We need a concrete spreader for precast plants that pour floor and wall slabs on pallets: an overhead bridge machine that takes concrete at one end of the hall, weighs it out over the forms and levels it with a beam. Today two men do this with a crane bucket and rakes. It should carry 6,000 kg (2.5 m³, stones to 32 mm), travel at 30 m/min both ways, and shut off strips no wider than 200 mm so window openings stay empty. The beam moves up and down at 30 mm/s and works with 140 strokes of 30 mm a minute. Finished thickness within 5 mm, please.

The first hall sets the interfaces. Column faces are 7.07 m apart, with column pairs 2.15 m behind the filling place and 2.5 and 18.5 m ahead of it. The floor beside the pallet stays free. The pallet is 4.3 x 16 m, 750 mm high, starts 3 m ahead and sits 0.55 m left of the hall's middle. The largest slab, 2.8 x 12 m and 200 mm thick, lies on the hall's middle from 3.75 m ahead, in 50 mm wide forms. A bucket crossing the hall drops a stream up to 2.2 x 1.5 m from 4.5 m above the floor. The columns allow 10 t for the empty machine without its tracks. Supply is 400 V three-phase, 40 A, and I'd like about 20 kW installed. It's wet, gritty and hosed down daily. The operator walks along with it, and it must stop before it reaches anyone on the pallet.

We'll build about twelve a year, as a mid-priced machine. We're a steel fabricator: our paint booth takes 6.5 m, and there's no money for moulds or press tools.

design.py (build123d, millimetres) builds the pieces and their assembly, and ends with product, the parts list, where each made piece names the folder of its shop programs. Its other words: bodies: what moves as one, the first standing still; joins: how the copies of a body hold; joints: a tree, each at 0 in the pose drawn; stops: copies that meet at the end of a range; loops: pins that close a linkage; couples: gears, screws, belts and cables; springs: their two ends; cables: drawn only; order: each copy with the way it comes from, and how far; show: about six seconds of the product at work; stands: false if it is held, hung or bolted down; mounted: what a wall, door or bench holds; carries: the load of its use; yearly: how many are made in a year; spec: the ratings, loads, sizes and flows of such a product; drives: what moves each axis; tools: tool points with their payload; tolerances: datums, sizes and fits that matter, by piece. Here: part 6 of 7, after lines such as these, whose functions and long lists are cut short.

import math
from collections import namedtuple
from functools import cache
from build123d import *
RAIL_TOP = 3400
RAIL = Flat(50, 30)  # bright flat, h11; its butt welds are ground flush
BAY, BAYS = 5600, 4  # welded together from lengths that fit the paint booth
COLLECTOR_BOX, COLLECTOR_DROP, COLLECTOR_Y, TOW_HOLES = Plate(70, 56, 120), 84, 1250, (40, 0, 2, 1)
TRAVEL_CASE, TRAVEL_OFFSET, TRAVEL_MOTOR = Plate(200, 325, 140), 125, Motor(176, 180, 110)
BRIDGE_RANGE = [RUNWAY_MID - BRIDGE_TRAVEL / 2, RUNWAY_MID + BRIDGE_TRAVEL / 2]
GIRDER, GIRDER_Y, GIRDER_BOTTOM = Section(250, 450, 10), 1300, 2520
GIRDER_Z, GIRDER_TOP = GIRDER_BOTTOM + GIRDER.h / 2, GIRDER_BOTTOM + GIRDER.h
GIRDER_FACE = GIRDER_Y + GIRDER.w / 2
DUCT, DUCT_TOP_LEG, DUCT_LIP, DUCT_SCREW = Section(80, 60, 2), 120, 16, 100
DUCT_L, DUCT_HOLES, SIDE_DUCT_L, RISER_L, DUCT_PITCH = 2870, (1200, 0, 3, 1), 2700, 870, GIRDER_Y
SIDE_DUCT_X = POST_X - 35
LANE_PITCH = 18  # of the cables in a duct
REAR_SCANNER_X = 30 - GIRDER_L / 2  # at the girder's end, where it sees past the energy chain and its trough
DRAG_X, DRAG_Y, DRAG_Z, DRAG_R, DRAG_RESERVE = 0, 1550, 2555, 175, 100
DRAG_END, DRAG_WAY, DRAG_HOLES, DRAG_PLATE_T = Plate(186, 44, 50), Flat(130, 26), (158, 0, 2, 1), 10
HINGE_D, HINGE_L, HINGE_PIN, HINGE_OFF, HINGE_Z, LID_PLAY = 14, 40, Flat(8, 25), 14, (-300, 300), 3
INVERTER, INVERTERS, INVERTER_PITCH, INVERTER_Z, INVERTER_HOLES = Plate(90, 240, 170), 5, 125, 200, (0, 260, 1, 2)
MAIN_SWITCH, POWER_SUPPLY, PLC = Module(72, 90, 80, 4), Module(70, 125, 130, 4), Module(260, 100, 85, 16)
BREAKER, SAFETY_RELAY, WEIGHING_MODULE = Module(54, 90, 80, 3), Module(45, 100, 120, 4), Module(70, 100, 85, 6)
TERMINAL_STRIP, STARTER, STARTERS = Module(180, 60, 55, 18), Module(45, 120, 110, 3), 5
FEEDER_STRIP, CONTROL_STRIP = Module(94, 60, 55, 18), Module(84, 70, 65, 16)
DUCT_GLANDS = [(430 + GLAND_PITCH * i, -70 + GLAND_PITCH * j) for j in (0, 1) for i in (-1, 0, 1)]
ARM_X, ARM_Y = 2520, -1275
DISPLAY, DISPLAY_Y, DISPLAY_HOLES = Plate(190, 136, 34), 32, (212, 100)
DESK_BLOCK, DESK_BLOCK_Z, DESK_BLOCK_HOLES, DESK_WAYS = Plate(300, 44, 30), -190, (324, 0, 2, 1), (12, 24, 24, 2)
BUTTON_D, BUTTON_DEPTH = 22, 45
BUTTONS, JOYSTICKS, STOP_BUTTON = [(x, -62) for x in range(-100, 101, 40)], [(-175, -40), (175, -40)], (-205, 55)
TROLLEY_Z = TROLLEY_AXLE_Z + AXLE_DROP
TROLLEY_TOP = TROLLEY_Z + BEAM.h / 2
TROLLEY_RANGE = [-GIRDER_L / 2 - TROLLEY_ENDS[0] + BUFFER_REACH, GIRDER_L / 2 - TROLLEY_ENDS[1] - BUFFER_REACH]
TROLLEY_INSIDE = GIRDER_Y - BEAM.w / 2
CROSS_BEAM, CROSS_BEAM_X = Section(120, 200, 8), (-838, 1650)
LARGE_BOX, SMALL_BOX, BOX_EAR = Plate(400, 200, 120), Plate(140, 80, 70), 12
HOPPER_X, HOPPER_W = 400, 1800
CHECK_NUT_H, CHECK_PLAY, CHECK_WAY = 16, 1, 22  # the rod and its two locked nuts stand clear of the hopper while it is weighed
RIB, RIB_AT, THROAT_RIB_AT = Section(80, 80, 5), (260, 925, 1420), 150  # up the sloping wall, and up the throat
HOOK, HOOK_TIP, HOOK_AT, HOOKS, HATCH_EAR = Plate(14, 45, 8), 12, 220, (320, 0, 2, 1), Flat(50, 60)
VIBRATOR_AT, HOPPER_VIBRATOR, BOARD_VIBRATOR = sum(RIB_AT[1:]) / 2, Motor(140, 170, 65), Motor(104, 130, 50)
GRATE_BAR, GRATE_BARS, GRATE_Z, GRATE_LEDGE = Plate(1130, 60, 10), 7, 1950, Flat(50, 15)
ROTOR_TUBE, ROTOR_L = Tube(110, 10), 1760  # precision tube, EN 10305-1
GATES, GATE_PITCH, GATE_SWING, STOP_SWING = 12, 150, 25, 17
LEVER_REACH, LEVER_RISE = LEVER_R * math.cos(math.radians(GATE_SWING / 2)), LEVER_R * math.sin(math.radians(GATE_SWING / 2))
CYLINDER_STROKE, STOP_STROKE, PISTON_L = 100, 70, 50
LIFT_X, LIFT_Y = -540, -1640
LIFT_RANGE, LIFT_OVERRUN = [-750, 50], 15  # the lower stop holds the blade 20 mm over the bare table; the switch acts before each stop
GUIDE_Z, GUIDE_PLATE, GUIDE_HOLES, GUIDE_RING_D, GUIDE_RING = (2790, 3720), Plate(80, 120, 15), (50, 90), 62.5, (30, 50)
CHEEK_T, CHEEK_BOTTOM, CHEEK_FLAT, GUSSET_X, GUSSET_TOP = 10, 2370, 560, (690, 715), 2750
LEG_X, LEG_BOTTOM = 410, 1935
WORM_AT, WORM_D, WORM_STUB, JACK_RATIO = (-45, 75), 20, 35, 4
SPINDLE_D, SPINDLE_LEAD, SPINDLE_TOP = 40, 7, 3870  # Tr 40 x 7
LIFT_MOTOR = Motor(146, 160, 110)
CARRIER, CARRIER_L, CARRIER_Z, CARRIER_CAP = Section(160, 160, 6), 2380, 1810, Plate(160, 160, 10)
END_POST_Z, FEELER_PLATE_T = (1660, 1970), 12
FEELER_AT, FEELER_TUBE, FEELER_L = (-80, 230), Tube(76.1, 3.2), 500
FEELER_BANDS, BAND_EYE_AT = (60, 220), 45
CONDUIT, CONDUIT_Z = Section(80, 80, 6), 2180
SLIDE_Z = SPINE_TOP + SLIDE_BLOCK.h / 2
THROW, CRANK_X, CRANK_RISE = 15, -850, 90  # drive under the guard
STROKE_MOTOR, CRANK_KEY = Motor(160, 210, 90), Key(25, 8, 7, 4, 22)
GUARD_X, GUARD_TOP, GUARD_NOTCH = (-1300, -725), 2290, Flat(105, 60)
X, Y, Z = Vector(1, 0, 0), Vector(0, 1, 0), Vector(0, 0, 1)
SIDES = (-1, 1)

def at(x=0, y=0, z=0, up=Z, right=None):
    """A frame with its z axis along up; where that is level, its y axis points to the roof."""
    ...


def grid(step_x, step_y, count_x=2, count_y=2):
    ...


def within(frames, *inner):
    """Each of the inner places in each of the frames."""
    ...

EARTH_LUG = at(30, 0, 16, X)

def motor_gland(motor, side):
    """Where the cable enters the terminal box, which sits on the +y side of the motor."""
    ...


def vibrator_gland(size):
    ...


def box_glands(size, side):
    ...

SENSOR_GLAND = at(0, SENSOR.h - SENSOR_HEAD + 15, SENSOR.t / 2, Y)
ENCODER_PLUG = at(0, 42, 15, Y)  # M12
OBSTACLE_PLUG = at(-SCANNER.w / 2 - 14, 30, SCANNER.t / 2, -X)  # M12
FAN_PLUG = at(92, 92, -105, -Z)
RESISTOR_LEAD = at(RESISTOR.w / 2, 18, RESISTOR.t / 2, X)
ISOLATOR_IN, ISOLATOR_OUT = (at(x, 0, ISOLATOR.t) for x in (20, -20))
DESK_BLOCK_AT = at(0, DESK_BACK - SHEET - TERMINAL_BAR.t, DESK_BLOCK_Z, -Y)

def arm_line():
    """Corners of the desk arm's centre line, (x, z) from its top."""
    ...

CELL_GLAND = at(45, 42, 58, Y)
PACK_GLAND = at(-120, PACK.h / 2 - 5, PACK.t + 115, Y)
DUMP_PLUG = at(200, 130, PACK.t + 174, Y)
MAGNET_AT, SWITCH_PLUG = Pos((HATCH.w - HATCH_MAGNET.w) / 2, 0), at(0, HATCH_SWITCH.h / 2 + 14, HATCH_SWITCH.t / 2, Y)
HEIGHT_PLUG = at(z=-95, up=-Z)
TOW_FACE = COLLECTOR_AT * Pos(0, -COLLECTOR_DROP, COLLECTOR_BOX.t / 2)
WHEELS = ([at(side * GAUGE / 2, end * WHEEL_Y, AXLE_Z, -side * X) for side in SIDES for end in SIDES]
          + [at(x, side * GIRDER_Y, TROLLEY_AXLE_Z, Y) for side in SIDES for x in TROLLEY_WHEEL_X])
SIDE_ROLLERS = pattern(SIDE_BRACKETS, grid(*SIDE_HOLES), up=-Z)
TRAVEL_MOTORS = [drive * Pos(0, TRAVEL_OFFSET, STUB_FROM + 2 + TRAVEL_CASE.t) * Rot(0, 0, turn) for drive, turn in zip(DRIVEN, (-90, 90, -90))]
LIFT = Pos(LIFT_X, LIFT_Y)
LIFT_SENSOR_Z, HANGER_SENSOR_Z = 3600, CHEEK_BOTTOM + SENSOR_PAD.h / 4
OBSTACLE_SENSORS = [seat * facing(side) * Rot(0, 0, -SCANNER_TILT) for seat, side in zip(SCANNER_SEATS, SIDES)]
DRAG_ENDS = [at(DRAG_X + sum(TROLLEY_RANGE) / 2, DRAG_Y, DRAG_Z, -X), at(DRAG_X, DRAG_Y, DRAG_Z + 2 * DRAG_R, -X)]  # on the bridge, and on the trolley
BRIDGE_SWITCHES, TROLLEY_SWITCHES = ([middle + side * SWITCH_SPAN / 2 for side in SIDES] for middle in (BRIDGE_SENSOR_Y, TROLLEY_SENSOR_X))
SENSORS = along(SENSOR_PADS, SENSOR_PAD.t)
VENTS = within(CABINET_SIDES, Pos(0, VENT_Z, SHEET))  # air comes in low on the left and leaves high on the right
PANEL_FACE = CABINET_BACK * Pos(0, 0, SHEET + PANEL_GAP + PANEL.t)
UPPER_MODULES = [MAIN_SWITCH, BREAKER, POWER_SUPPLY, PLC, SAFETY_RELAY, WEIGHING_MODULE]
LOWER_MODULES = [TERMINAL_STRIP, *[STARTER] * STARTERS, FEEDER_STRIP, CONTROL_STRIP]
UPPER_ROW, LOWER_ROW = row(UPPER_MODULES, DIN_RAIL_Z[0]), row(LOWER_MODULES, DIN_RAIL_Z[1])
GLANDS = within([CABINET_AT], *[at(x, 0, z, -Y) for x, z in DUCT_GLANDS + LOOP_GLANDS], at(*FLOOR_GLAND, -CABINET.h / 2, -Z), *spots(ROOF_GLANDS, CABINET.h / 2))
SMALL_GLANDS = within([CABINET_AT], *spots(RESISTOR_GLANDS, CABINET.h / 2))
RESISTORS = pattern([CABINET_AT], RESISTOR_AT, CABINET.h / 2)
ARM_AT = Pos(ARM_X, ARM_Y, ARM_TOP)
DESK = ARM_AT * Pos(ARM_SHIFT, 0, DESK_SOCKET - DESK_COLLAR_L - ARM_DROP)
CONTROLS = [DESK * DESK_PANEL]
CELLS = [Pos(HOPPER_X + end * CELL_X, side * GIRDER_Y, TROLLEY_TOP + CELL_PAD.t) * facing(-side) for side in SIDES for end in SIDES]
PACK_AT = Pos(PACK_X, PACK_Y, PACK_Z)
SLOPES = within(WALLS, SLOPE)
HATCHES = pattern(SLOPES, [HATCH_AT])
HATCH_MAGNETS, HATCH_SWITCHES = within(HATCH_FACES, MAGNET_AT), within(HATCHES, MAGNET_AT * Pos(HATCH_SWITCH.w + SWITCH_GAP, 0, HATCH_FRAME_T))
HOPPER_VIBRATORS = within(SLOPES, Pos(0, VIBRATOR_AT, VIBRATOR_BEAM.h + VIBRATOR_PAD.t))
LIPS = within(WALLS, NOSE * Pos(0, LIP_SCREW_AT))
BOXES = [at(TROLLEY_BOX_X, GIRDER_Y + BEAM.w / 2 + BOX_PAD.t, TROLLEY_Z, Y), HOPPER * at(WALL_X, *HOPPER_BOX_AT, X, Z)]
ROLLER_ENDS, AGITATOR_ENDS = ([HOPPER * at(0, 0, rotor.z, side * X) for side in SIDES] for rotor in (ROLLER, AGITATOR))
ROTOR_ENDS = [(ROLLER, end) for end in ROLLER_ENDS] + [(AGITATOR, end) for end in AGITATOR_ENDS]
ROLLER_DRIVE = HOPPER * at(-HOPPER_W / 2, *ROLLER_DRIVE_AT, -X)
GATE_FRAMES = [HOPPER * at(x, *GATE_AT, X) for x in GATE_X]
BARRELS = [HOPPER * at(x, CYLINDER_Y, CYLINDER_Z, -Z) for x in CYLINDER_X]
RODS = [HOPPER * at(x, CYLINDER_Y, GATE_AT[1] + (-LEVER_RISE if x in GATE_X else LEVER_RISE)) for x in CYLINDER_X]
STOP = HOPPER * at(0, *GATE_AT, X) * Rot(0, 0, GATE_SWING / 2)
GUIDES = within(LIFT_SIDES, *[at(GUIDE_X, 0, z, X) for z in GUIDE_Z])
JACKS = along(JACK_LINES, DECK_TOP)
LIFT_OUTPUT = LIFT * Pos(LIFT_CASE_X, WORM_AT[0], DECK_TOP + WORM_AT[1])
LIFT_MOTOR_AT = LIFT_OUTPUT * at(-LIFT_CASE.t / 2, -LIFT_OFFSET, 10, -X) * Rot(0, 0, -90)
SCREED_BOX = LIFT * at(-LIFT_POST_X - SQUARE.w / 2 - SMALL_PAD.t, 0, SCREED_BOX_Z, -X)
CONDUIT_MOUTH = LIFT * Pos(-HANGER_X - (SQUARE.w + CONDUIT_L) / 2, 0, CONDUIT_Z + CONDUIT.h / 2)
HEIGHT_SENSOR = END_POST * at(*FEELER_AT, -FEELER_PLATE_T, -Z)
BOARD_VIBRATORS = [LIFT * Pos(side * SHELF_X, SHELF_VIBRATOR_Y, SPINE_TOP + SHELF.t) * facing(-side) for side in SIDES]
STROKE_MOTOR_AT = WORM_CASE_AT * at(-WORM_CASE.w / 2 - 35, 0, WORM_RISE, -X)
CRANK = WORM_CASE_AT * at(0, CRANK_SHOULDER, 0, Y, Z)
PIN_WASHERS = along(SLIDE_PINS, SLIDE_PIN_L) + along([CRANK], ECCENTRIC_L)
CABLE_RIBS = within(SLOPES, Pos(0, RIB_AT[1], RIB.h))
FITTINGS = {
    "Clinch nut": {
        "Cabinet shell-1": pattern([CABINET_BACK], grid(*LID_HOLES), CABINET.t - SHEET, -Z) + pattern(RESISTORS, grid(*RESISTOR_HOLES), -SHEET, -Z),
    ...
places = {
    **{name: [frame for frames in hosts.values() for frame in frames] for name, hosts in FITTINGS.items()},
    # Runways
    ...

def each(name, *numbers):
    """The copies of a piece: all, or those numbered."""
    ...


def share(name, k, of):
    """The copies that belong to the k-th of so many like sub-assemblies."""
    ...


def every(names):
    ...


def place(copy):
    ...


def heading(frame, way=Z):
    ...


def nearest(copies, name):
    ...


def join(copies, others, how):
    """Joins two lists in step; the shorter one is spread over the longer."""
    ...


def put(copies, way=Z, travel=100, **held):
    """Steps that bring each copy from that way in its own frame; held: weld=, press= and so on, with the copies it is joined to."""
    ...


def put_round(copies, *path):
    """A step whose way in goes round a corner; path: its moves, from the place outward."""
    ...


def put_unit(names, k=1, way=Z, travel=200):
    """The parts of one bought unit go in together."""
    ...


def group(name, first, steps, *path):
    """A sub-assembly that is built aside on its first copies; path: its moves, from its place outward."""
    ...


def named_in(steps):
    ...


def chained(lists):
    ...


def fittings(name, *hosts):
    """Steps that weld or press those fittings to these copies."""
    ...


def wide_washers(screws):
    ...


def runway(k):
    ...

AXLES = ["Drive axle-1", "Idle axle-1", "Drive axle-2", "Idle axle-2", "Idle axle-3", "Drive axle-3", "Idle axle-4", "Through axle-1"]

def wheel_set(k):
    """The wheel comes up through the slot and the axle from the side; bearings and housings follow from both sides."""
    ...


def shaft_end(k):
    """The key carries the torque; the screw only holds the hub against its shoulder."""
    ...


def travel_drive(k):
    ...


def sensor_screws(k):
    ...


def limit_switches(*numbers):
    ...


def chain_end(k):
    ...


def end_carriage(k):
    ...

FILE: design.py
def girder(k):
    beam, posts = each(("Front girder", "Rear girder")[k]), share("Hanger post", k, 2)
    steps = put(share("Rail sole", k, 2), Y, weld=beam) + put(share("Trolley rail", k, 2), Y, weld=share("Rail sole", k, 2))
    steps += put(posts, X, weld=beam) + put(share("Post foot", k, 2), -Z, weld=posts)
    steps += put(share("Post cap", k, 2), weld=posts) + put(share("Joint flange", k, 2), weld=posts)
    if k:
        steps += put("Cabinet bar", Y, weld=beam) + put(each("Limit flag", 3, 4), Y, weld=each("Rail sole", 2)) + fittings("Earth boss", *beam) + fittings("Cable saddle", *beam)
        steps += put("Chain trough", -X, weld=beam) + put("Trough end", -X, weld="Chain trough") + put(each("Obstacle sensor lug", 2), X, weld=beam)
        join(each("Trough end"), beam, "weld")
    else:
        steps += put("Lift pad", weld=beam) + put("Arm stool", -Z, weld=beam) + put("Stool plate", -Z, weld="Arm stool")
    return group(("front girder", "rear girder")[k], beam, steps, Z * 1800)


def trolley_side(k):
    beam, nose, boxes = share("Trolley beam", k, 2), share("Trolley nose", k, 2), share("Wheel box", k + 2, 4)
    steps = put(boxes, Y, 300, weld=beam) + put(nose, -Z, weld=boxes[:1]) + put(share("End plate", k + 2, 4), weld=nose + boxes[1:])
    steps += put(share("Lifting eye", k, 2), Y, weld=nose + beam) + put(share("Cell pad", k, 2), weld=beam) + put(share("Check post", k, 2), weld=boxes[:1] + beam)
    steps += put(share("Check lug", k, 2), Y, weld=boxes[:1] + beam) + put(share("Buffer pad", k + 2, 4), weld=share("End plate", k + 2, 4))
    join(share("Check lug", k, 2)[:1], beam, "weld")
    if k:
        steps += put(each("Torque lug", 3), Y, weld=boxes[1:]) + put(every("Pack arm, Box pad") + each("Sensor pad", 3, 4), weld=beam)
        steps += put("Tow bracket", -X, weld=beam) + fittings("Earth boss", *beam) + fittings("Cable saddle", *beam) + limit_switches(3, 4) + chain_end(1)
    steps += wheel_set(2 * k + 4) + wheel_set(2 * k + 5) + put(each("Stub key", k + 4)) + put(each("Coupling hub", k + 1), Z, 200) + shaft_end(k + 4)
    steps += put(share("Coupling disc", k, 2) + share("Disc screw", k, 2))
    return group(("front wheel beam", "rear wheel beam")[k], beam, steps, Y * 600 * SIDES[k])


def cross_beam(k, *path):
    beam = share("Cross beam", k, 2)
    return group(f"cross beam {k + 1}", beam, put(share("Cross plate", k, 2), -Z, weld=beam) + fittings("Cable saddle", *beam), *path)


def shoe_bolt(bolt):
    """The outer ones come from above, the inner ones from below."""
    y = place(bolt).position.Y
    outer = 1 if abs(y) > GIRDER_Y else -1
    return put_round([bolt], Z * 30, Y * math.copysign(80, y) * outer, Z * 3000 * outer)


def rotor_end(k, name):
    """Wall plate, seal and bearing at one end of the roller or the agitator."""
    own = lambda part: share(f"{name} {part}", k % 2, 2)
    mine = lambda part: share(part, k, 4)
    gland = put(own("seal"), -Z, press=own("gland")) + put(mine("Grease union") + mine("Purge plug"))
    return (put(own("plate"), Z, 450) + put(mine("Plate washer") + mine("Plate screw"))
            + group(f"seal pack {k + 1}", own("gland"), gland, heading(ROTOR_ENDS[k][1], 450 * Z))
            + put_unit(f"{name} bearing, {name} insert", k % 2 + 1, Z, 400)
            + put(own("bearing bolt") + each("Grub screw", k + 1)))


def gate(k):
    hub, flap, lever = (share(name, k, GATES) for name in ("Gate hub", "Gate flap", "Gate lever"))
    steps = put(lever, weld=hub) + put(flap, weld=hub + lever) + put(share("Gate bush", k, GATES) + share("V ring", k, GATES), press=hub)
    steps += put(each("Swivel bearing", len(BARRELS) + k + 1), press=lever) + put(each("Grease nipple", k + 1))
    return group(f"gate {k + 1}", hub, steps, Z * -300)


def hatch(k):
    """Over the tips of the hooks, down on to them, and in to the gasket."""
    plate = each("Cleaning hatch", k + 1)
    return (put(share("Hatch gasket", k, 2) + share("Hatch washer", k, 2))
            + group(f"hatch {k + 1}", plate, put(share("Hatch handle", k, 2), weld=plate), *[heading(HATCHES[k], move) for move in (Z * 5, Y * (HOOK_TIP + 1), Z * 500)]))


runway_steps = [
    {"put": every("Anchor plate, Casting table")}, *put("Concrete slab", Z, 300, rests="Casting table"),
    # The brackets are welded in the shop and anchored whole
    *put("Bracket arm", -Z, weld="Anchor plate"), *put("Bracket cap", weld="Bracket arm"), *put("Bracket seat", weld="Bracket arm"),
    *put("Seat packer"), *runway(0), *runway(1),
    *put("Seat washer", weld="Bracket seat"), *put("Seat bolt"),  # the washers are welded over their slots once the gauge is set
]
cabinet_steps = [  # shell and panel each hang on the studs before their own nuts go on
    *put("Cabinet stud"),
    *group("cabinet", each("Cabinet shell"), [
        *fittings("Clinch nut", "Cabinet shell-1"), *fittings("Earth boss", "Cabinet shell-1"),
        *chained(group(f"cabinet end {k}", [end], fittings("Clinch nut", end), heading(place(end), 100 * Z)) for k, end in enumerate(each("Cabinet side"), 1)),
        *put("Hinge pin half", -X, weld=each("Cabinet side", 1)),
        *put("Cable gland, Gland nut, Small gland, Small gland nut, Filter fan, Outlet filter, Vent screw", Z, 120),
        *put("Isolator, Isolator handle, Braking resistor, Resistor screw", Z, 120),
    ], Y * 1500),
    *put(share("Cabinet nut", 0, 2)),
    *group("control panel", each("Mounting panel"), [
        *fittings("Clinch nut", "Mounting panel-1"), *put("Inverter, DIN rail, Panel screw, Rail screw"),
        *put("Main switch, Inverter breaker, Power supply, PLC, Safety relay, Weighing module", snap=each("DIN rail", 1)),
        *put("Terminal strip, Motor starter, Feeder strip, Control strip", snap=each("DIN rail", 2)),
    ], Y * 1500),
    *put(share("Cabinet nut", 1, 2)), *put("Lid gasket, Lid spacer"),
    *group("lid", each("Cabinet lid"), fittings("Earth boss", "Cabinet lid-1") + put("Hinge socket half", -X, weld="Cabinet lid"), Z * (HINGE_PIN.h + 2), Y * 200),
    *put("Lid screw"),
]
desk_steps = [
    *group("desk arm", each("Desk arm"), put("Arm flange", weld="Desk arm") + put("Desk collar", -Z, weld="Desk arm"), Z * -200),
    *put("Arm bolt"), *put(each("Grommet", 1), Z, 60, snap="Arm stool"),
    *group("desk", each("Desk shell"), [
        *fittings("Clinch nut", "Desk shell-1"), *put("Terminal bar", -Y, 200, weld="Desk shell"),
        *put("Desk side", Y, 400, weld="Desk shell"), *put("Desk terminals", -Y, 200), *put("Terminal screw", Z, 40),
        *put("Display, Display screw, Push button, Joystick, Stop button"), *put("Button nut", Z, 60),
    ], Z * -200),
    *put("Desk bolt", Z, 300), *group("desk bottom", each("Desk floor"), fittings("Clinch nut", "Desk floor-1"), Z * -100), *put("Floor screw"),
]
fixed_frame_steps = [
    *group("lift frame", each("Frame bar"), [
        *put("Nut tube", X, weld="Frame bar"), *put("Nut plate", -Z, weld="Nut tube"), *put("Nut tube cap", weld="Nut tube"),
        *put("Upright", Y, weld="Nut tube"), *put(each("Tube cap", 1, 2), weld="Upright"), *put("Lift flange", -Z, weld="Upright"),
        *put("Guide bracket", -Z, weld="Upright"), *put("Frame eye", Y, weld="Frame bar"), *put(each("Obstacle sensor lug", 1), X, weld="Frame bar"),
        *put(each("Sensor pad", 5), weld=each("Nut tube", 2)), *fittings("Cable saddle", "Upright-2"),
        *chained(put_unit("Guide stud, Guide roller", k + 1) for k in range(4)), *put("Guide screw"), *limit_switches(5),
    ], Y * -800),
    *put("Lift bolt"),
]
bridge_steps = [
    *end_carriage(0), *end_carriage(1), *girder(0), *girder(1), *put("Joint bolt"), *travel_drive(1), *travel_drive(2),
    *put_unit("Conductor rail, Collector", 1, -Z, BAY * BAYS), *put("Hanger screw, Tow screw"),  # the rail is hung up in lengths of 4 m
    *chained(put([length], -Y, 30) for length in every("Front duct, Side duct")), *put("Riser duct", Y), *put("Duct screw", Z, 40),
    *put("Hand hole plug", press="Front girder"), *cabinet_steps, *desk_steps, *fixed_frame_steps,
    *put("Obstacle sensor, Scanner screw"), *chain_end(0),
]
trolley_steps = group("trolley", None, [
    *trolley_side(0),
    *cross_beam(0, Y * 400),
    *trolley_side(1),
    *put(share("Cross beam screw", 0, 2), Z, 250),
    *group("cross shaft", each("Cross shaft"), put("Shaft flange", -Z, weld="Cross shaft"), X * 400),
    *chained(put([bolt]) for bolt in each("Coupling bolt")), *travel_drive(3),
    *put("Check screw nut, Check screw, Load cell, Cell bolt, Power pack, Pack bolt"), *put(each("Junction box", 1) + each("Box screw", 1, 2)),
], Z * 1500)

hopper_shell = [
    *put("Hopper wall", Y, 1500, weld="Left end wall"), *put("Liner", -Y, weld="Hopper wall"), *put("Right end wall", weld="Hopper wall"),
    *put("Hatch frame", weld="Hopper wall"), *put("Wall rib", Y, 600, weld=each("Hopper wall", 1, 1, 1, 2, 2, 2, 1, 2)),
    *put("Vibrator beam", Y, weld=each("Wall rib", 2, 3, 5, 6)), *put("Vibrator pad", weld="Vibrator beam"),
    *put("Hatch hook", Y, weld="Hatch frame"), *put("Hatch switch pad", weld="Hopper wall"),
    *put("Tie bar", -Y, 200, weld="Left end wall, Right end wall"), *put("Lamp bracket", weld="Tie bar"),
    *put("Anchor beam", X, weld="Left end wall, Right end wall"), *put("Cylinder lug", Y, weld="Anchor beam"), *put("Anchor beam cap", weld="Anchor beam"),
    *put("Gate knuckle", X, 200, weld=each("Hopper wall", 2)), *put("Grate ledge", -X, weld="Hopper wall"),
    *fittings("Cable saddle", "Wall rib-2", "Wall rib-5"), *fittings("Earth boss", "Right end wall-1"),
    *put("Torque post foot", weld="Right end wall"), *put("Torque post", weld="Right end wall, Torque post foot"),
    *put("Guard post", weld="Left end wall"),
    *put("Collar bearer", X, weld="Left end wall, Right end wall"),
    *put(each("Collar bar", 1), X, weld="Collar bearer"), *put(each("Collar bar", 2), X, weld="Collar bearer"), *put("Collar cap", weld="Collar bar"),
    *put("Cell shoe", -Z, weld="Collar bar"), *put("Check block", weld="Collar bar"),
    *put("Funnel wing", -Z, weld="Left end wall, Right end wall"), *put("Funnel rim", Y, weld="Funnel wing"),
    *chained(put(each("Funnel plate", k), Y, weld=each("Hopper wall", k) + every("Funnel wing, Funnel rim")) for k in (1, 2)),
    *put("Funnel edge tube", Y, weld="Funnel plate"), *put("Edge tube cap", weld="Funnel edge tube"),
]
hopper_steps = [
    *group("hopper", each("Left end wall"), [
        *hopper_shell,
        *put("Sealing lip, Lip bar", -Y), *group("rear seal", each("Gate seal"), put("Gate seal bar"), heading(LIPS[1], Y * -150)), *put("Lip screw", Z, 40),
        *put("Knuckle bush", Z, 60, press="Gate knuckle"), *put(share("Swivel bearing", 0, 2), Z, 40, press="Cylinder lug"),
        *group("spiked roller", each("Rotor tube", 1), [
            *chained(put([star], Z, ROTOR_L, weld=each("Rotor tube", 1)) for star in each("Spike star")),
            *put("Roller drive journal, Roller journal", press=each("Rotor tube", 1), weld=each("Rotor tube", 1)),
        ], X * 2300),
        *group("agitator", each("Rotor tube", 2), [
            *put("Paddle", Y, weld=each("Rotor tube", 2)),
            *put("Agitator journal, Agitator drive journal", press=each("Rotor tube", 2), weld=each("Rotor tube", 2)),
        ], X * 2300),
        *rotor_end(0, "Roller"), *rotor_end(1, "Roller"), *rotor_end(2, "Agitator"), *rotor_end(3, "Agitator"),
        *put("Thrust washer", -Y, 200), *chained(gate(k) for k in range(GATES)),
        *put_unit("Gate bearing, Gate insert", 1), *put_unit("Gate bearing, Gate insert", 2), *put("Gate bearing bolt"), *put("Gate bearing nut", Z, 30),
        *group("stop frame", each("Stop bar"), [
            *put("Stop arm", X, 200, weld="Stop bar"), *put("Stop hub", weld="Stop arm"), *put(each("Swivel bearing")[:-3:-1], press="Stop arm"),
        ], Y * 500),
        *put("Gate shaft", Z, 2100), *put(each("Grub screw", 5, 6)), *put("Stop pin", press="Stop hub"), *put(each("Angle sensor") + sensor_screws(len(SENSORS) + 1)),
        *chained(put_unit("Cylinder rod, Cylinder barrel", k + 1, Y) for k in range(GATES)),
        *chained(put_unit("Stop cylinder rod, Stop cylinder barrel", k, Y) for k in (1, 2)), *put("Clevis pin", -Z, 50), *put("Pin clip", -Y, 30, snap="Clevis pin"),
        *hatch(0), *hatch(1), *put("Hatch screw, Hatch switch, Hatch magnet, Switch screw"),
        *put("Valve bank", Z, 400), *put("Grease pump", Y, 400), *put("Manifold bolt"),
        *put("Agitator key"), *put_unit("Agitator gear case, Agitator hollow shaft, Agitator motor, Agitator fan cowl"), *put("Torque post bolt"), *shaft_end(8),
        *put_round(every("Roller gear case, Roller gear shaft, Roller motor, Roller fan cowl"), X * 260, Y * 900),
        *put("Flange bolt, Sprocket key, Chain guard back, Sprocket"),
        *shaft_end(6), *shaft_end(7), {"put": each("Chain"), "in_place": "opened"},
        *group("chain guard", each("Chain guard plate"), chained(put([rim], -Z, weld="Chain guard plate") for rim in every("Guard spacer, Chain guard rim")), X * -200),
        *put("Chain guard screw, Hopper vibrator, Vibrator bolt, Luminaire, Lamp screw"), *put(each("Junction box", 2) + each("Box screw", 3, 4)),
        *group("grate", each("Grate bar"), [
            *chained(put([rod], Z, HOPPER_W, weld="Grate bar") for rod in each("Grate rod")), *put("Grate tab", weld=each("Grate bar", 1, GRATE_BARS)),
        ], Z * 800),
        *put("Grate screw"),
    ], Z * 200, X * 40, Z * 3000),
    *chained(shoe_bolt(bolt) for bolt in each("Shoe bolt")),
    *chained(put_round([rod], heading(place(rod), Z * 310), Z * 60, Y * math.copysign(100, place(rod).position.Y), Z * 1500) for rod in each("Check rod")),
    *chained(put_round([copy], heading(place(copy), Z * (42 - k % 2 * CHECK_NUT_H)), Y * math.copysign(130, place(copy).position.Y), Z * 1500)
             for k, copy in enumerate(each("Check nut"))),
    *cross_beam(1, Z * 250, X * 700, Z * 1500), *put(share("Cross beam screw", 1, 2), Z, 250),
]
lift_drive = [
    *put("Long line shaft, Short line shaft", clamp="Lift gear shaft"),
    *put_unit("Jack housing, Jack worm, Jack spindle, Jack nut", 1, -X), *put_unit("Jack housing, Jack worm, Jack spindle, Jack nut", 2, X),
    {"put": each("Bellows"), "in_place": "opened"},
]
lift_steps = [
    *group("lift carriage", each("Lift deck"), [
        *put("Lift leg", -Z, weld="Lift deck"), *put("Mount bar", Z, 120, weld="Lift leg"),
        *put("Leg bar", X, 200, weld="Lift leg"), *put(each("Tube cap", 5, 6), weld="Lift leg"),
        *chained(put([cheek], weld="Lift deck, Lift leg") for cheek in each("Lift cheek")),
        *chained(put([post], X, 200, weld="Lift cheek") for post in each("Lift post")),
        *put("Guide channel", Y, weld="Lift post"), *put(each("Tube cap", 3, 4), weld="Lift post"),
        *put(each("Lift flag", 1, 2), -X, weld=each("Lift post", 2)), *put(each("Sensor pad", 6), weld=each("Lift cheek", 1)), *put("Screed box pad", weld=each("Lift post", 1)),
        *fittings("Earth boss", "Lift post-1"), *fittings("Cable saddle", "Lift cheek-2"), *put(each("Lift stop", 1, 3) + each("Lift stop screw", 1, 2, 5, 6)),
        *group("lift drive", every("Lift gear case, Lift gear shaft, Lift motor, Lift brake, Lift encoder"), lift_drive, Y * -500),
        *put("Deck bolt", Z, 40), *put(each("Screed box") + each("Box screw", 5, 6)), *put("Leg cover, Leg cover screw"),
    ], Z * -1840, Y * -800),
    *put("Jack nut screw", Z, 40), *put(each("Lift stop", 2, 4) + each("Lift stop screw", 3, 4, 7, 8)),
]
carrier_steps = [
    *put("Carrier cap, Screed hanger, Drive plate, Counterweight", weld="Carrier"), *put("Slide lug", -Y, weld="Carrier"),
    *put("Long outrigger, Short outrigger", weld="Carrier cap"), *put(each("Tube cap", 7, 8, 9), weld="Screed hanger, Short outrigger"),
    *put("Slide cover", weld="Slide lug"), *put("Mount boss", -Z, weld="Screed hanger"), *fittings("Cable saddle", "Carrier-1", "Long outrigger-1"),
    *put("Conduit", weld=each("Screed hanger", 1)), *put("Guard wall", weld="Drive plate, Conduit"), *put(each("Lift flag", 3), -X, weld=each("Screed hanger", 2)),
    *put("End post", -X, weld="Long outrigger"), *put("End post cap", weld="End post"),
    *put("Feeler plate", -Z, weld="End post"), *put("Feeler tube", weld="Feeler plate"), *put("Height sensor", Z, 120),
    *put("Tube band", Z, FEELER_L, clamp="Feeler tube"),
    *put("Tube plug", press="Feeler tube"), *put(each("Grommet", 2, 3), snap="Conduit, Guard wall"), *put("Rubber mount", -Z, press="Mount boss"),
    *put_unit("Stroke gear case, Stroke gear shaft, Stroke motor, Stroke fan cowl"), *put("Worm case bolt, Crank key"),
]
board_steps = group("levelling board", each("Board tube"), [
    *put("Board cap, Board spine", weld="Board tube"), *put("Blade", -Y, weld="Board tube"),
    *put("Vibrator shelf", weld="Board spine"), *put("Shelf rib", Z, 30, weld="Vibrator shelf"), *put("Drive lug", weld="Board spine, Board tube"),
    *put("Slide block"), *put("Slide bush", press="Slide block"), *put("Slide bolt, Board vibrator, Shelf bolt"),
], Z * -500)
stroke_steps = [
    *put("Slide pin", -Z, 140),
    *group("connecting rod", each("Connecting rod"), [
        *put("Wrist bush", press="Connecting rod"), *put_unit("Rod bearing inner, Rod bearing outer"), *put("Eccentric", -Z, press="Rod bearing inner"),
        *wide_washers(each("Rod screw")),
    ], Y * 200),
    *put("Wrist screw, Pin washer, Pin screw"),
]
screed_steps = [
    *group("screed", each("Carrier"), carrier_steps + board_steps + stroke_steps, Y * -600), *put("Mount screw", Z, 170), *limit_switches(6),
    *group("drive guard", each("Guard hood"), put("Guard cheek", Y, 450, weld="Guard hood"), X * -300, Z * 450), *put("Guard screw"),
]
join(each("Cabinet side"), each("Cabinet shell"), "weld")
join(each("Slide cover"), each("Slide lug", 2, 1, 4, 3), "weld")
join(each("Shelf rib"), each("Board tube"), "weld")
join(each("Rod bearing outer"), each("Connecting rod"), "press")
join(every("Long line shaft, Short line shaft"), each("Jack worm"), "clamp")
order = runway_steps + bridge_steps + trolley_steps + hopper_steps + lift_steps + screed_steps

# ================================================================ Bodies and joints
bodies, joints = {"runways": named_in(runway_steps) + every("Conductor rail, Hanger screw")}, []


def mount(name, kind, on, frame, copies, axis=Z, **more):
    """A body, and the joint of the same name that carries it."""
    bodies[name] = copies
    joints.append({"name": name, "type": kind, "on": on, "moves": name, "at": list(frame.position), "axis": heading(frame, axis), **more})


def turning(k):
    return [AXLES[k]] + chained(share(name, k, 8) for name in ("Wheel", "Wheel key", "Wheel spacer", "Wheel bearing inner"))


def numbered(names, *numbers):
    return chained(each(name, *numbers) for name in names.split(", "))


mount("bridge", "slide", "runways", at(z=RAIL_TOP), named_in(bridge_steps) + every("Jack nut, Jack nut screw"), Y, range=BRIDGE_RANGE, lifts_off=True)
mount("trolley", "slide", "bridge", at(HOPPER_X, -GIRDER_Y, GIRDER_TOP + RAIL.h), named_in(trolley_steps + hopper_steps), X, range=TROLLEY_RANGE, lifts_off=True)
mount("screed lift", "slide", "bridge", LIFT * at(z=GUIDE_Z[0]), named_in(lift_steps + screed_steps), range=LIFT_RANGE)
WHEEL_BODIES = ["left drive wheel", "left rear wheel", "right drive wheel", "right rear wheel", "trolley front wheel", "trolley drive", "trolley rear wheel"]
STUB_PARTS = "Stub key, End washer, End screw"
DRIVE_PARTS = {0: numbered(STUB_PARTS + ", Travel hollow shaft", 1), 2: numbered(STUB_PARTS + ", Travel hollow shaft", 2),
               5: turning(7) + numbered(STUB_PARTS, 3, 4, 5) + each("Travel hollow shaft", 3) + every("Coupling hub, Coupling disc, Disc screw, Shaft flange, Cross shaft, Coupling bolt")}
for k, name in enumerate(WHEEL_BODIES):
    mount(name, "hinge", "bridge" if k < 4 else "trolley", WHEELS[k], turning(k) + DRIVE_PARTS.get(k, []))
mount("roller", "hinge", "trolley", ROLLER_ENDS[1], every("Roller drive journal, Roller journal, Spike star, Roller insert")
      + numbered("Rotor tube, Sprocket, Sprocket key", 1) + numbered("End washer, End screw", 6) + each("Grub screw", 1, 2))
mount("roller drive", "hinge", "trolley", ROLLER_DRIVE, each("Roller gear shaft") + numbered("Sprocket, Sprocket key", 2) + numbered("End washer, End screw", 7), -Z)
mount("agitator", "hinge", "trolley", AGITATOR_ENDS[1], every("Agitator journal, Agitator drive journal, Paddle, Agitator insert, Agitator key, Agitator hollow shaft")
      + each("Rotor tube", 2) + numbered("End washer, End screw", 8) + each("Grub screw", 3, 4))
mount("opening stop", "hinge", "trolley", STOP, every("Gate shaft, Gate insert, Stop hub, Stop pin, Stop arm, Stop bar, Angle sensor")
      + sensor_screws(len(SENSORS) + 1) + each("Grub screw", 5, 6) + each("Swivel bearing")[-2:], range=[-STOP_SWING, 0])
GATE_NAMES = [f"gate {k + 1}" for k in range(GATES)]
for k, name in enumerate(GATE_NAMES):
    mount(name, "hinge", "trolley", GATE_FRAMES[k], numbered("Gate hub, Gate flap, Gate lever, Grease nipple", k + 1)
          + share("Gate bush", k, GATES) + share("V ring", k, GATES) + each("Swivel bearing", len(BARRELS) + k + 1), range=[0, GATE_SWING])
for k, (barrel, rod) in enumerate(zip(every("Cylinder barrel, Stop cylinder barrel"), every("Cylinder rod, Stop cylinder rod")), 1):
    mount(f"barrel {k}", "hinge", "trolley", BARRELS[k - 1], [barrel] + numbered("Clevis pin, Pin clip", k), X, range=[-2, 2])
    mount(f"piston {k}", "slide", f"barrel {k}", RODS[k - 1], [rod] + numbered("Clevis pin, Pin clip", len(BARRELS) + k),
          range=[0, 2 * LEVER_RISE] if k <= GATES else [-STOP_STROKE, 0])
for k, frame in enumerate(SIDE_ROLLERS, 1):
    mount(f"side roller {k}", "hinge", "bridge" if k <= 4 else "trolley", frame, each("Side roller", k))
for k in range(1, 5):
    mount(f"guide roller {k}", "hinge", "bridge", GUIDES[k - 1], each("Guide roller", k))
for k in (1, 2):
    mount(f"spindle {k}", "hinge", "screed lift", JACKS[k - 1], each("Jack spindle", k))
mount("line shaft", "hinge", "screed lift", LIFT_OUTPUT, every("Lift gear shaft, Long line shaft, Short line shaft, Jack worm"), X)
mount("screed crank", "hinge", "screed lift", CRANK, every("Stroke gear shaft, Crank key, Eccentric, Rod bearing inner") + numbered("Pin washer, Pin screw", len(PIN_WASHERS)))
mount("connecting rod", "hinge", "screed crank", place("Rod bearing outer-1"),
      every("Connecting rod, Rod bearing outer, Wrist bush, Rod screw") + nearest(each("Rod screw"), "Wide washer"))
mount("board", "slide", "screed lift", LIFT * at(z=SLIDE_Z), named_in(board_steps) + each("Wrist screw"), X, range=[-THROW - 1, THROW + 1])
for name in ("screed lift", "trolley", "bridge"):  # what has a body of its own leaves the frame that it was built into
    elsewhere = {copy for other, copies in bodies.items() if other != name for copy in copies}
    bodies[name] = [copy for copy in bodies[name] if copy not in elsewhere]

TRACKS = each("Runway rail", 1, 1, 2 * BAYS, 2 * BAYS) + each("Trolley rail", 1, 1, 2)
couples = [
    *[{"follows": name, "drive": "bridge" if k < 4 else "trolley", "between": [f"Wheel-{k + 1}", TRACKS[k]], "friction": True} for k, name in enumerate(WHEEL_BODIES)],
    {"follows": "roller drive", "drive": "roller", "between": ["Sprocket-2", "Sprocket-1"], "belt": "Chain-1"},
    *[{"follows": f"spindle {k}", "drive": "screed lift", "ratio": 360 / SPINDLE_LEAD, "between": [f"Jack spindle-{k}", f"Jack nut-{k}"], "unit": True} for k in (1, 2)],
    {"follows": "line shaft", "drive": "spindle 1", "ratio": JACK_RATIO, "between": ["Jack worm-1", "Jack spindle-1"], "unit": True},
]
loops = [
    *[{"between": [f"piston {k + 1}", name], "at": list(RODS[k].position), "axis": [1, 0, 0]} for k, name in enumerate(GATE_NAMES + ["opening stop"] * 2)],
    {"between": ["connecting rod", "board"], "at": list(place("Wrist bush-1").position), "axis": [0, 1, 0]},
]
drives = [
    {"joint": "bridge", "by": ["Travel gear case-1", "Travel hollow shaft-1"], "rated": 5600, "peak": 8400, "speed": 500, "brake": True},
    {"joint": "trolley", "by": ["Travel gear case-3", "Travel hollow shaft-3"], "rated": 2800, "peak": 4200, "speed": 500, "brake": True},
    {"joint": "screed lift", "by": ["Lift gear case-1", "Lift gear shaft-1"], "rated": 20000, "peak": 30000, "speed": 30, "brake": True},
    {"joint": "agitator", "by": ["Agitator gear case-1", "Agitator hollow shaft-1"], "rated": 1800, "peak": 2700, "speed": 120},
    {"joint": "roller", "by": ["Roller gear case-1", "Roller gear shaft-1"], "rated": 680, "peak": 1000, "speed": 240},
    {"joint": "screed crank", "by": ["Stroke gear case-1", "Stroke gear shaft-1"], "rated": 62, "peak": 120, "speed": 840},
    # The gates shut with this torque, at 110 to 160 bar; they open with 200 N m and the concrete's weight
    *[{"joint": name, "by": [f"Cylinder barrel-{k + 1}", f"Cylinder rod-{k + 1}"], "rated": 3100, "peak": 4500, "speed": 30} for k, name in enumerate(GATE_NAMES)],
    {"joint": "opening stop", "by": numbered("Stop cylinder barrel, Stop cylinder rod", 1), "rated": 6200, "peak": 9000, "speed": 15},
]


# ================================================================ Cables and hoses
BEND = 3.2  # radius, in diameters
POWER, FEEDER, MULTICORE, BUS, LIGHT, SIGNAL, WIRE, HOSE, MAIN_HOSE, GREASE = 12, 20, 16, 14, 9, 6, 4, 13, 25, 6
to = dict


def cable(d, body, start, *way, finish="black rubber"):
    """Runs from one gland to another, and leaves both straight. way: its corners, as frames or as the coordinates
    that change (r: a wider bend); the name of a body where it passes over to that; last, the other gland."""
    *way, end = way
    lead = Pos(0, 0, BEND * d + 1)
    corners = []
    for step in (start, start * lead, *way, end * lead, end):
        if isinstance(step, str):
            body = step
        elif isinstance(step, dict):
            corners.append((body, Vector(*[step.get(axis, old) for axis, old in zip("xyz", corners[-1][1])]), step))
        else:
            corners.append((body, step.position, {}))
    through = [(corners[0][0], start.position, heading(start))]
    for (_, before, _), (owner, corner, step), (_, after, _) in zip(corners, corners[1:], corners[2:]):
        arrives, leaves = (corner - before).normalized(), (after - corner).normalized()
        tangent = step.get("r", BEND * d) * math.tan(math.radians(arrives.get_angle(leaves) / 2))
        if "free" in step:
            through.append((owner, corner, step["free"]))
        elif tangent > 0.5:
            through += [(owner, corner - arrives * tangent, arrives), (owner, corner + leaves * tangent, leaves)]
    through.append((body, end.position, heading(end, -Z)))
    return {"d": d, "finish": finish, "through": [[owner, [round(v, 2) for v in point], [round(v, 4) for v in run]] for owner, point, run in through]}


def terminal(module, way, side, copy=0):
    frame = (UPPER_ROW + LOWER_ROW)[(UPPER_MODULES + LOWER_MODULES).index(module) + copy]
    return frame * Pos((way + 0.5 - module.ways / 2) * module.w / module.ways, side * (module.h / 2 - 9), module.depth - 20)


def inverter(k, x=0, side=-1):
    """Motor terminals below, mains and control terminals above."""
    return places["Inverter"][k] * at(x, side * INVERTER.h / 2, INVERTER.t - 20, side * Y)


def jumper(d, start, end, level=160):
    """A lead inside the cabinet, which crosses at that level over the panel."""
    y = PANEL_FACE.position.Y + level
    approach = (end * Pos(0, 0, BEND * d + 1)).position
    return cable(d, "bridge", start, to(y=y), to(x=approach.X, z=approach.Z), end, finish="blue plastic" if d <= WIRE else "black plastic")


def earth(host, body, *way, d=SIGNAL):
    return cable(d, body, FITTINGS["Earth boss"][host][0] * EARTH_LUG, *way, finish="green plastic")


def on_rib(wall, x, lane):
    return CABLE_RIBS[wall] * Pos(x, lane * 9, 9)


def desk_terminal(way, tier):
    return DESK * DESK_BLOCK_AT * Pos(*grid(*DESK_WAYS)[2 * way + tier], DESK_BLOCK.t)


def desk_lead(point, lead, way, tier):
    """One of the leads from a control's contact block to the terminals."""
    y, x = grid(8, 8)[lead]
    return cable(3, "bridge", CONTROLS[0] * at(point[0] + x, point[1] + y, -BUTTON_DEPTH, -Z), desk_terminal(way, tier), finish="blue plastic")


def hanging(z, body, **other_end):
    """A free loop below that height, which rises again on the other body."""
    return [to(z=z, free=-Z), body, to(**other_end, free=Z)]


def through_back(gland, level=220, tier=0):
    """From the panel out through a gland in the cabinet's back; thin cables share one, in the tiers of its insert."""
    x, _, z = GLANDS[gland].position
    return [to(x=x, y=PANEL_FACE.position.Y + level, z=z + 5 * tier)]


def side_duct(gland):
    return [to(y=SIDE_DUCT_L / 2 - 100), to(x=SIDE_DUCT_X + 50 + gland % 3 * LANE_PITCH, y=SIDE_DUCT_L / 2 - 400)]


def front_duct(gland):
    return side_duct(gland) + [to(y=-GIRDER_FACE - (gland % 3 + 0.5) * LANE_PITCH)]


def lift_loop(x):
    """Hangs under the front girder, long enough for the whole lift."""
    return [to(x=x), to(y=110 - GIRDER_Y), *hanging(LOOP_Z + LIFT_RANGE[0] / 2, "screed lift", y=-130 - GIRDER_Y), to(z=LOOP_Z)]


def rear_duct(k, tier=0):
    return [*through_back(len(DUCT_GLANDS) + k, 200 + k * 12, tier), to(y=GIRDER_Y + k % 3 * LANE_PITCH)]


def chain_bend():
    """The turn of the energy chain, from its lower run on the bridge to its upper run on the trolley."""
    return [to(x=DRAG_X - DRAG_END.t - DRAG_RESERVE + TROLLEY_RANGE[0] / 2, free=-X), "trolley", to(z=DRAG_Z + 2 * DRAG_R, free=X)]


def chain_cable(k, d, start, *inside):
    """Along the rear duct and through the energy chain to the trolley's box."""
    gland, lane = TROLLEY_IN[7 - k], DRAG_ENDS[0] * Pos((2.5 - k) * (MULTICORE + 4), 0, -70)
    return cable(d, "bridge", start, *inside, *rear_duct(k), to(x=-140 + k % 3 * LANE_PITCH), to(x=-300, y=lane.position.Y), lane, *chain_bend(), to(x=gland.position.X), gland)


def up_the_lift(x, tier):
    """From the panel through the ducts, and up the lift's right upright."""
    return [OVER_PANEL[1], *through_back(3, 205, tier), *front_duct(3), to(x=x), to(y=-1370), to(z=2425), to(y=-1515)]


def resistor_lead(k):
    """Down through the roof to the chopper of the bridge's or the trolley's inverter."""
    gland, end = SMALL_GLANDS[k].position, inverter(2 * k, 18, 1)
    return cable(SIGNAL, "bridge", RESISTORS[k] * RESISTOR_LEAD, to(x=gland.X - 45), to(z=gland.Z + 56), to(x=gland.X, y=gland.Y), to(z=gland.Z - 40),
                 to(x=end.position.X, y=end.position.Y), end)


def to_vibrator(wall, lane):
    gland = HOPPER_VIBRATORS[wall] * vibrator_gland(HOPPER_VIBRATOR)
    return [on_rib(wall, 125, lane), SLOPES[wall] * Pos(125, RIB_AT[1] + 60, 260), gland * Pos(0, 0, 80), gland]


def to_hatch(wall):
    plug = HATCH_SWITCHES[wall] * SWITCH_PLUG
    x = (SLOPES[wall].inverse() * plug).position.X
    return [on_rib(wall, x, -2.2), on_rib(wall, x, -10), plug]


def hopper_feed(k, d, lane):
    """Over the right cross beam, then in a slack loop that doesn't disturb the weighing."""
    shift, gland = k * (FEEDER + 4), HOPPER_FRONT[2 - k]
    return cable(d, "trolley", TROLLEY_OUT[2 + k], to(x=720, y=1500 + shift), to(x=1510 + shift), to(y=1120), to(x=CROSS_BEAM_X[1] + lane, y=850, z=CROSS_TOP + 12),
                 to(y=gland.position.Y - 112 + shift), to(x=1800), to(z=1720, r=200), to(x=gland.position.X, r=200), to(z=gland.position.Z), gland)


def cell_lead(k):
    """From a front load cell along the wheel beams and the left cross beam."""
    edge, shift = TROLLEY_INSIDE + 8 + 10 * k, SIDES[k] * 5
    return cable(SIGNAL, "trolley", CELLS[k] * CELL_GLAND, to(y=-edge), to(z=TROLLEY_TOP + 6), to(x=CROSS_BEAM_X[0] - shift),
                 to(y=-1150), to(y=-950, z=CROSS_TOP + 6), to(y=950), to(y=1150, z=TROLLEY_TOP + 6), to(y=edge),
                 to(x=150 - shift), to(y=1400, z=TROLLEY_TOP + 18), TROLLEY_OUT[8] * Pos(0, -shift))


LOOP_Z, CROSS_TOP = CHEEK_BOTTOM - 40, TROLLEY_Z + CROSS_BEAM.h / 2
OVER_PANEL = [to(y=PANEL_FACE.position.Y + level) for level in (185, 205, 225, 245)]
TROLLEY_IN, TROLLEY_OUT = (within(BOXES[:1], *box_glands(LARGE_BOX, side)) for side in SIDES)
HOPPER_REAR, HOPPER_FRONT = (within(BOXES[1:], *box_glands(LARGE_BOX, side)) for side in SIDES)
SCREED_BELOW, SCREED_ABOVE = (within([SCREED_BOX], *box_glands(SMALL_BOX, side)) for side in SIDES)
ENCODERS = within(places["Travel encoder"] + places["Lift encoder"], ENCODER_PLUG)
RISER_X, RISER_TOP = DUCT_L - DUCT.w / 2, GIRDER_BOTTOM + RISER_L

# Supply rails
#   400/230 V 3N~ 50 Hz, 40 A (20 kW installed): the hall's lockable switch, 5-pole conductor rail, collector, 5G6 cable, isolator, main switch with breaker, terminal strip
#   400 V, 32 A: inverter breaker; each starter has a breaker of its own
#   24 V DC, 40 A in four fused branches: PLC, safety relay, weighing module, desk, sensors, cabinet fan, bus node and grease pump
#   24 V DC, 6 A, through the safety relay: the valve coils (13 of 26 at a time, 4.4 A), and on an output of its own the dump valve (1.3 A)
#   earth: from the terminal strip to studs on cabinet, lid and girder, and in the cables to studs on trolley, hopper and lift
# Drivers, inputs and cables (hybrid: 4G2.5 screened, with a pair for the brake and pairs for the encoder)
#   bridge motors 2 x 1.5 kW, 11 A peak, brakes, encoders: inverter 1, its brake output and braking resistor 1 (1.75 kJ a stop); two hybrid cables through the ducts and risers
#   lift motor 2.2 kW, 7 A peak, brake, encoder: inverter 2 (the jacks lock themselves and feed nothing back); hybrid cable and lift loop
#   trolley motor 1.5 kW, 5.5 A peak, brake, encoder: inverter 3 and braking resistor 2 (1.2 kJ); chain cable 1, trolley box, hybrid cable
#   agitator 4 kW, 12 A peak, and roller 3 kW, 10 A peak: inverters 4 and 5; chain cables 2 and 3, hopper feed 1, hopper box
#   stroke motor 1.1 kW and board vibrators: starters 1 and 2; feeder strip, 12G1.5 cable, lift loop and screed box
#   power pack 4 kW, hopper vibrators and lamp: starters 3, 4 and 5; feeder strip, chain cable 4 (12G1.5), hopper feed 2
#   valve coils, grease pump and angle sensor: bus node on the valve bank, from the PLC; control strip, chain cable 5 (4 x 1.5, 12 x 0.5 and a screened bus pair), hopper feed 3
#   dump valve and its monitor, and the two hatch switches in series: safety relay; trolley limit switches: PLC; all in chain cable 5
#   load cells: summed in the trolley box; chain cable 6 (6 x 0.34, screened) goes straight to the weighing module
#   bridge and lift limit switches, height sensor (screened cable of its own), hanger switch (by the screed box), touch panel, joysticks and buttons: PLC inputs;
#   the desk has a 25-core cable through its arm
#   stop button, both scanners and the hatch switches: two channels each to the safety relay. It takes the torque off the inverters, sets the brakes, drops the starters,
#   cuts the valve coils, so that all valves centre and gates and stop stand still, and cuts the dump valve, which empties the accumulator into the tank.
cables = [
    # Cabinet
    cable(POWER, "bridge", places["Isolator"][0] * ISOLATOR_OUT, to(z=2300), to(x=2720, y=1600, z=2400), terminal(MAIN_SWITCH, 1, 1) * Pos(0, 0, 74),
          terminal(MAIN_SWITCH, 1, 1)),
    jumper(POWER, terminal(MAIN_SWITCH, 1, -1), terminal(TERMINAL_STRIP, 1, 1)),
    jumper(SIGNAL, terminal(TERMINAL_STRIP, 3, 1), terminal(POWER_SUPPLY, 0, -1), 175),
    jumper(LIGHT, terminal(TERMINAL_STRIP, 5, 1), terminal(BREAKER, 0, 1), 135),
    jumper(LIGHT, terminal(BREAKER, 2, -1), terminal(TERMINAL_STRIP, 7, 1), 110),
    *[jumper(LIGHT, terminal(TERMINAL_STRIP, 8 + 2 * k, 1), inverter(k, -35, 1), 262) for k in range(INVERTERS)],
    *[jumper(SIGNAL, terminal(TERMINAL_STRIP, 14 - k, -1), terminal(STARTER, 0, -1, k), 125 + 8 * k) for k in range(STARTERS)],
    *[jumper(SIGNAL, terminal(STARTER, 2, 1, k), terminal(FEEDER_STRIP, 3 * k + 1, -1), 165 - 8 * k) for k in range(STARTERS)],
    jumper(SIGNAL, terminal(PLC, 14, 1), terminal(CONTROL_STRIP, 2, -1), 180),
    jumper(WIRE, terminal(SAFETY_RELAY, 2, -1), terminal(CONTROL_STRIP, 13, -1), 125),
    jumper(WIRE, terminal(POWER_SUPPLY, 3, 1), terminal(CONTROL_STRIP, 7, -1), 195),
    resistor_lead(0), resistor_lead(1),
    jumper(WIRE, terminal(PLC, 1, 1), inverter(0, 0, 1), 200),
    earth("Cabinet shell-1", "bridge", to(y=1560), terminal(TERMINAL_STRIP, 0, -1) * Pos(0, 0, 59), terminal(TERMINAL_STRIP, 0, -1)),
    earth("Cabinet lid-1", "bridge", to(x=2640), terminal(TERMINAL_STRIP, 2, -1) * Pos(0, 0, 100), terminal(TERMINAL_STRIP, 2, -1)),
    earth("Rear girder-1", "bridge", to(z=2040), to(x=GLANDS[-3].position.X, y=GLANDS[-3].position.Y), to(z=2170), to(x=2620),
          terminal(TERMINAL_STRIP, 4, -1) * Pos(0, 0, 100), terminal(TERMINAL_STRIP, 4, -1), d=LIGHT),  # 16 mm2
    *[jumper(WIRE, terminal(POWER_SUPPLY, 2 - k, 1), terminal(module, 0, 1), 132 + 6 * k) for k, module in enumerate((PLC, SAFETY_RELAY, WEIGHING_MODULE))],
    *[jumper(WIRE, terminal(PLC, 6 + 2 * k, -1), terminal(STARTER, 0, 1, k), 130) for k in range(STARTERS)],
    jumper(WIRE, terminal(PLC, 15, -1), terminal(WEIGHING_MODULE, 2, -1), 130),
    jumper(WIRE, terminal(SAFETY_RELAY, 3, 1), inverter(INVERTERS - 1, 35, 1), 200),
    *[cable(WIRE, "bridge", inverter(k + 1, 0, 1) * Pos(0, 40), inverter(k, 35, 1) * Pos(0, 40), finish="blue plastic") for k in range(INVERTERS - 1)],
    cable(WIRE, "bridge", VENTS[0] * FAN_PLUG, to(x=2020), terminal(POWER_SUPPLY, 3, -1) * Pos(0, 0, 135), terminal(POWER_SUPPLY, 3, -1), finish="blue plastic"),
    jumper(WIRE, terminal(PLC, 13, -1), terminal(SAFETY_RELAY, 3, -1), 145),
    # Bridge
    cable(16, "bridge", TOW_FACE * at(z=-COLLECTOR_BOX.t, up=-Z), to(x=3150), to(z=3710), to(x=GLANDS[-2].position.X, y=GLANDS[-2].position.Y),
          places["Isolator"][0] * ISOLATOR_IN),
    *[cable(SIGNAL, "bridge", SENSORS[k] * SENSOR_GLAND, to(z=3686), to(x=3060 + 4 * side), to(y=GLANDS[-1].position.Y + 4 * side), to(x=GLANDS[-1].position.X),
            to(z=2600), OVER_PANEL[3], terminal(PLC, 2 + k, 1) * Pos(0, 0, 180), terminal(PLC, 2 + k, 1)) for k, side in enumerate(SIDES)],
    cable(POWER, "bridge", inverter(0, 20), *through_back(4), *front_duct(4), to(x=-RISER_X), to(z=RISER_TOP + 50), TRAVEL_MOTORS[0] * motor_gland(TRAVEL_MOTOR, 1)),
    cable(POWER, "bridge", inverter(0, -20), *through_back(5, 170), *side_duct(5), to(y=-GIRDER_FACE - DUCT.h / 2), to(z=RISER_TOP + 50),
          TRAVEL_MOTORS[1] * motor_gland(TRAVEL_MOTOR, -1)),
    *[cable(SIGNAL, "bridge", ENCODERS[k], to(y=-1570), to(z=3745), TRAVEL_MOTORS[k] * motor_gland(TRAVEL_MOTOR, side)) for k, side in enumerate(SIDES)],
    cable(SIGNAL, "bridge", terminal(PLC, 4, 1), *up_the_lift(10, 0), to(z=LIFT_SENSOR_Z), to(x=0, y=-1560), to(y=-1745), SENSORS[4] * SENSOR_GLAND),
    cable(SIGNAL, "bridge", terminal(SAFETY_RELAY, 1, 1), *up_the_lift(0, 1), to(z=3545), to(x=LIFT_X + 60), OBSTACLE_SENSORS[0] * OBSTACLE_PLUG),
    cable(SIGNAL, "bridge", terminal(SAFETY_RELAY, 2, 1), OVER_PANEL[3], *rear_duct(5, 1), to(x=REAR_SCANNER_X + 180), to(y=GIRDER_FACE + 6), to(z=GIRDER_Z + 90),
          OBSTACLE_SENSORS[1] * OBSTACLE_PLUG),
    # Desk
    cable(POWER, "bridge", terminal(SAFETY_RELAY, 1, -1), OVER_PANEL[1], *through_back(0, 205), *side_duct(0), to(y=ARM_Y), to(x=ARM_X),
          *[ARM_AT * Pos(x, 0, z) for x, z in arm_line()[1:3]], to(z=DESK.position.Z - 40), to(y=ARM_Y + 4, z=DESK.position.Z - 110), desk_terminal(11, 1) * Pos(6, 0)),
    cable(SIGNAL, "bridge", places["Display"][0] * at(50, 0, -DISPLAY.t, -Z), desk_terminal(16, 1)),
    *[desk_lead(point, lead, 4 + 2 * k + lead, 0) for k, point in enumerate(sorted(BUTTONS + JOYSTICKS)) for lead in range(2)],
    *[desk_lead(STOP_BUTTON, lead, 2 * (lead % 2) + lead // 2, 1) for lead in range(4)],
    # Screed
    cable(POWER, "bridge", inverter(1), *through_back(1, 240), *front_duct(1), *lift_loop(LIFT_X - LEG_X), to(y=-1560), to(x=-600), to(y=-1905), LIFT_MOTOR_AT * motor_gland(LIFT_MOTOR, 1)),
    cable(SIGNAL, "screed lift", ENCODERS[3], to(y=-1905), to(z=2720), LIFT_MOTOR_AT * motor_gland(LIFT_MOTOR, -1)),
    cable(POWER, "bridge", terminal(FEEDER_STRIP, 2, 1), OVER_PANEL[0], *through_back(2, 185), *front_duct(2), *lift_loop(SCREED_BELOW[0].position.X),
          to(y=SCREED_BELOW[0].position.Y), SCREED_BELOW[0]),
    cable(LIGHT, "screed lift", SCREED_BELOW[1], to(z=2400), to(x=CONDUIT_MOUTH.position.X), to(z=CONDUIT_Z), to(x=-1400), to(x=-1500, y=-1560),
          STROKE_MOTOR_AT * motor_gland(STROKE_MOTOR, -1)),
    cable(LIGHT, "screed lift", SCREED_ABOVE[0], to(x=-1490), to(y=-1520, z=2400), to(y=-1480, z=GUARD_TOP + 30), to(z=CARRIER_Z), to(x=-1250, y=-1552), to(x=650),
          "board", to(x=750, y=-1475, z=1782), BOARD_VIBRATORS[1] * vibrator_gland(BOARD_VIBRATOR)),

    cable(LIGHT, "screed lift", SCREED_ABOVE[1], to(x=-1510), to(y=-1520, z=2400), to(y=-1480, z=GUARD_TOP + 30), to(z=1850), to(x=-1750), to(x=-1820, z=1730),
          "board", to(x=-1890, z=1782), BOARD_VIBRATORS[0] * vibrator_gland(BOARD_VIBRATOR)),
    cable(SIGNAL, "screed lift", SCREED_ABOVE[2], to(x=-1475), to(y=-1570, z=2470), to(x=80), to(z=2360), to(y=-1730), to(z=2470), SENSORS[5] * SENSOR_GLAND),
    cable(SIGNAL, "bridge", terminal(PLC, 6, 1), OVER_PANEL[1], *through_back(3, 205, -1), *front_duct(3), *lift_loop(-1530), to(y=-1480), to(z=1870), to(x=-1750),
          to(x=-1950, y=LIFT_Y, z=1846), to(x=-2170), to(x=-2270, y=HEIGHT_SENSOR.position.Y), to(z=END_POST_Z[0] + 20), to(x=HEIGHT_SENSOR.position.X + BAND_EYE_AT),
          to(z=END_POST_Z[0] + FEELER_L + 25), to(x=HEIGHT_SENSOR.position.X), HEIGHT_SENSOR * HEIGHT_PLUG),
    earth("Lift post-1", "screed lift", to(y=-1720), to(x=SCREED_BELOW[2].position.X, z=2410), to(y=SCREED_BELOW[2].position.Y), SCREED_BELOW[2]),
    # Trolley
    *[chain_cable(k, POWER, inverter(k + 2)) for k in range(3)],
    chain_cable(3, MULTICORE, terminal(FEEDER_STRIP, 11, 1), OVER_PANEL[2]),
    chain_cable(4, BUS, terminal(CONTROL_STRIP, 8, 1), OVER_PANEL[3]),
    chain_cable(5, SIGNAL, terminal(WEIGHING_MODULE, 5, -1), OVER_PANEL[3]),
    *[cable(DRAG_WAY.h, "bridge", DRAG_ENDS[0] * Pos(x, 0, DRAG_END.t), *chain_bend(), DRAG_ENDS[1] * Pos(x, 0, DRAG_END.t), finish="black plastic") for x, _ in grid(*DRAG_HOLES)],
    earth("Trolley beam-2", "trolley", to(z=3080), to(x=210, y=TROLLEY_IN[8].position.Y, z=3010), to(x=TROLLEY_IN[8].position.X), TROLLEY_IN[8]),
    cable(POWER, "trolley", TROLLEY_OUT[0], to(x=700), to(x=830, y=1410, z=TROLLEY_Z + 70), to(x=1600), to(x=1700, y=1560, z=TROLLEY_Z + 210), TRAVEL_MOTORS[2] * motor_gland(TRAVEL_MOTOR, -1)),
    cable(SIGNAL, "trolley", ENCODERS[2], to(x=1788), to(z=TROLLEY_Z), TRAVEL_MOTORS[2] * motor_gland(TRAVEL_MOTOR, 1)),
    *[cable(SIGNAL, "trolley", TROLLEY_IN[k], to(z=3020 - 10 * k), to(x=700 + 10 * k), to(z=3115), to(y=1406, z=3200 + 10 * k), to(x=x, y=1430), SENSORS[2 + k] * SENSOR_GLAND)
      for k, x in enumerate(TROLLEY_SWITCHES)],
    cable(POWER, "trolley", TROLLEY_OUT[5], to(x=280, y=1205), to(z=3515), PACK_AT * PACK_GLAND),
    cable(SIGNAL, "trolley", TROLLEY_OUT[6], to(y=1400), to(x=600, y=1180), to(z=(PACK_AT * DUMP_PLUG).position.Z), PACK_AT * DUMP_PLUG),
    cell_lead(0), cell_lead(1),
    cable(SIGNAL, "trolley", CELLS[2] * CELL_GLAND, to(y=1195), to(z=TROLLEY_TOP + 20), to(x=100), to(y=1450), to(x=260, y=1520), TROLLEY_OUT[7]),
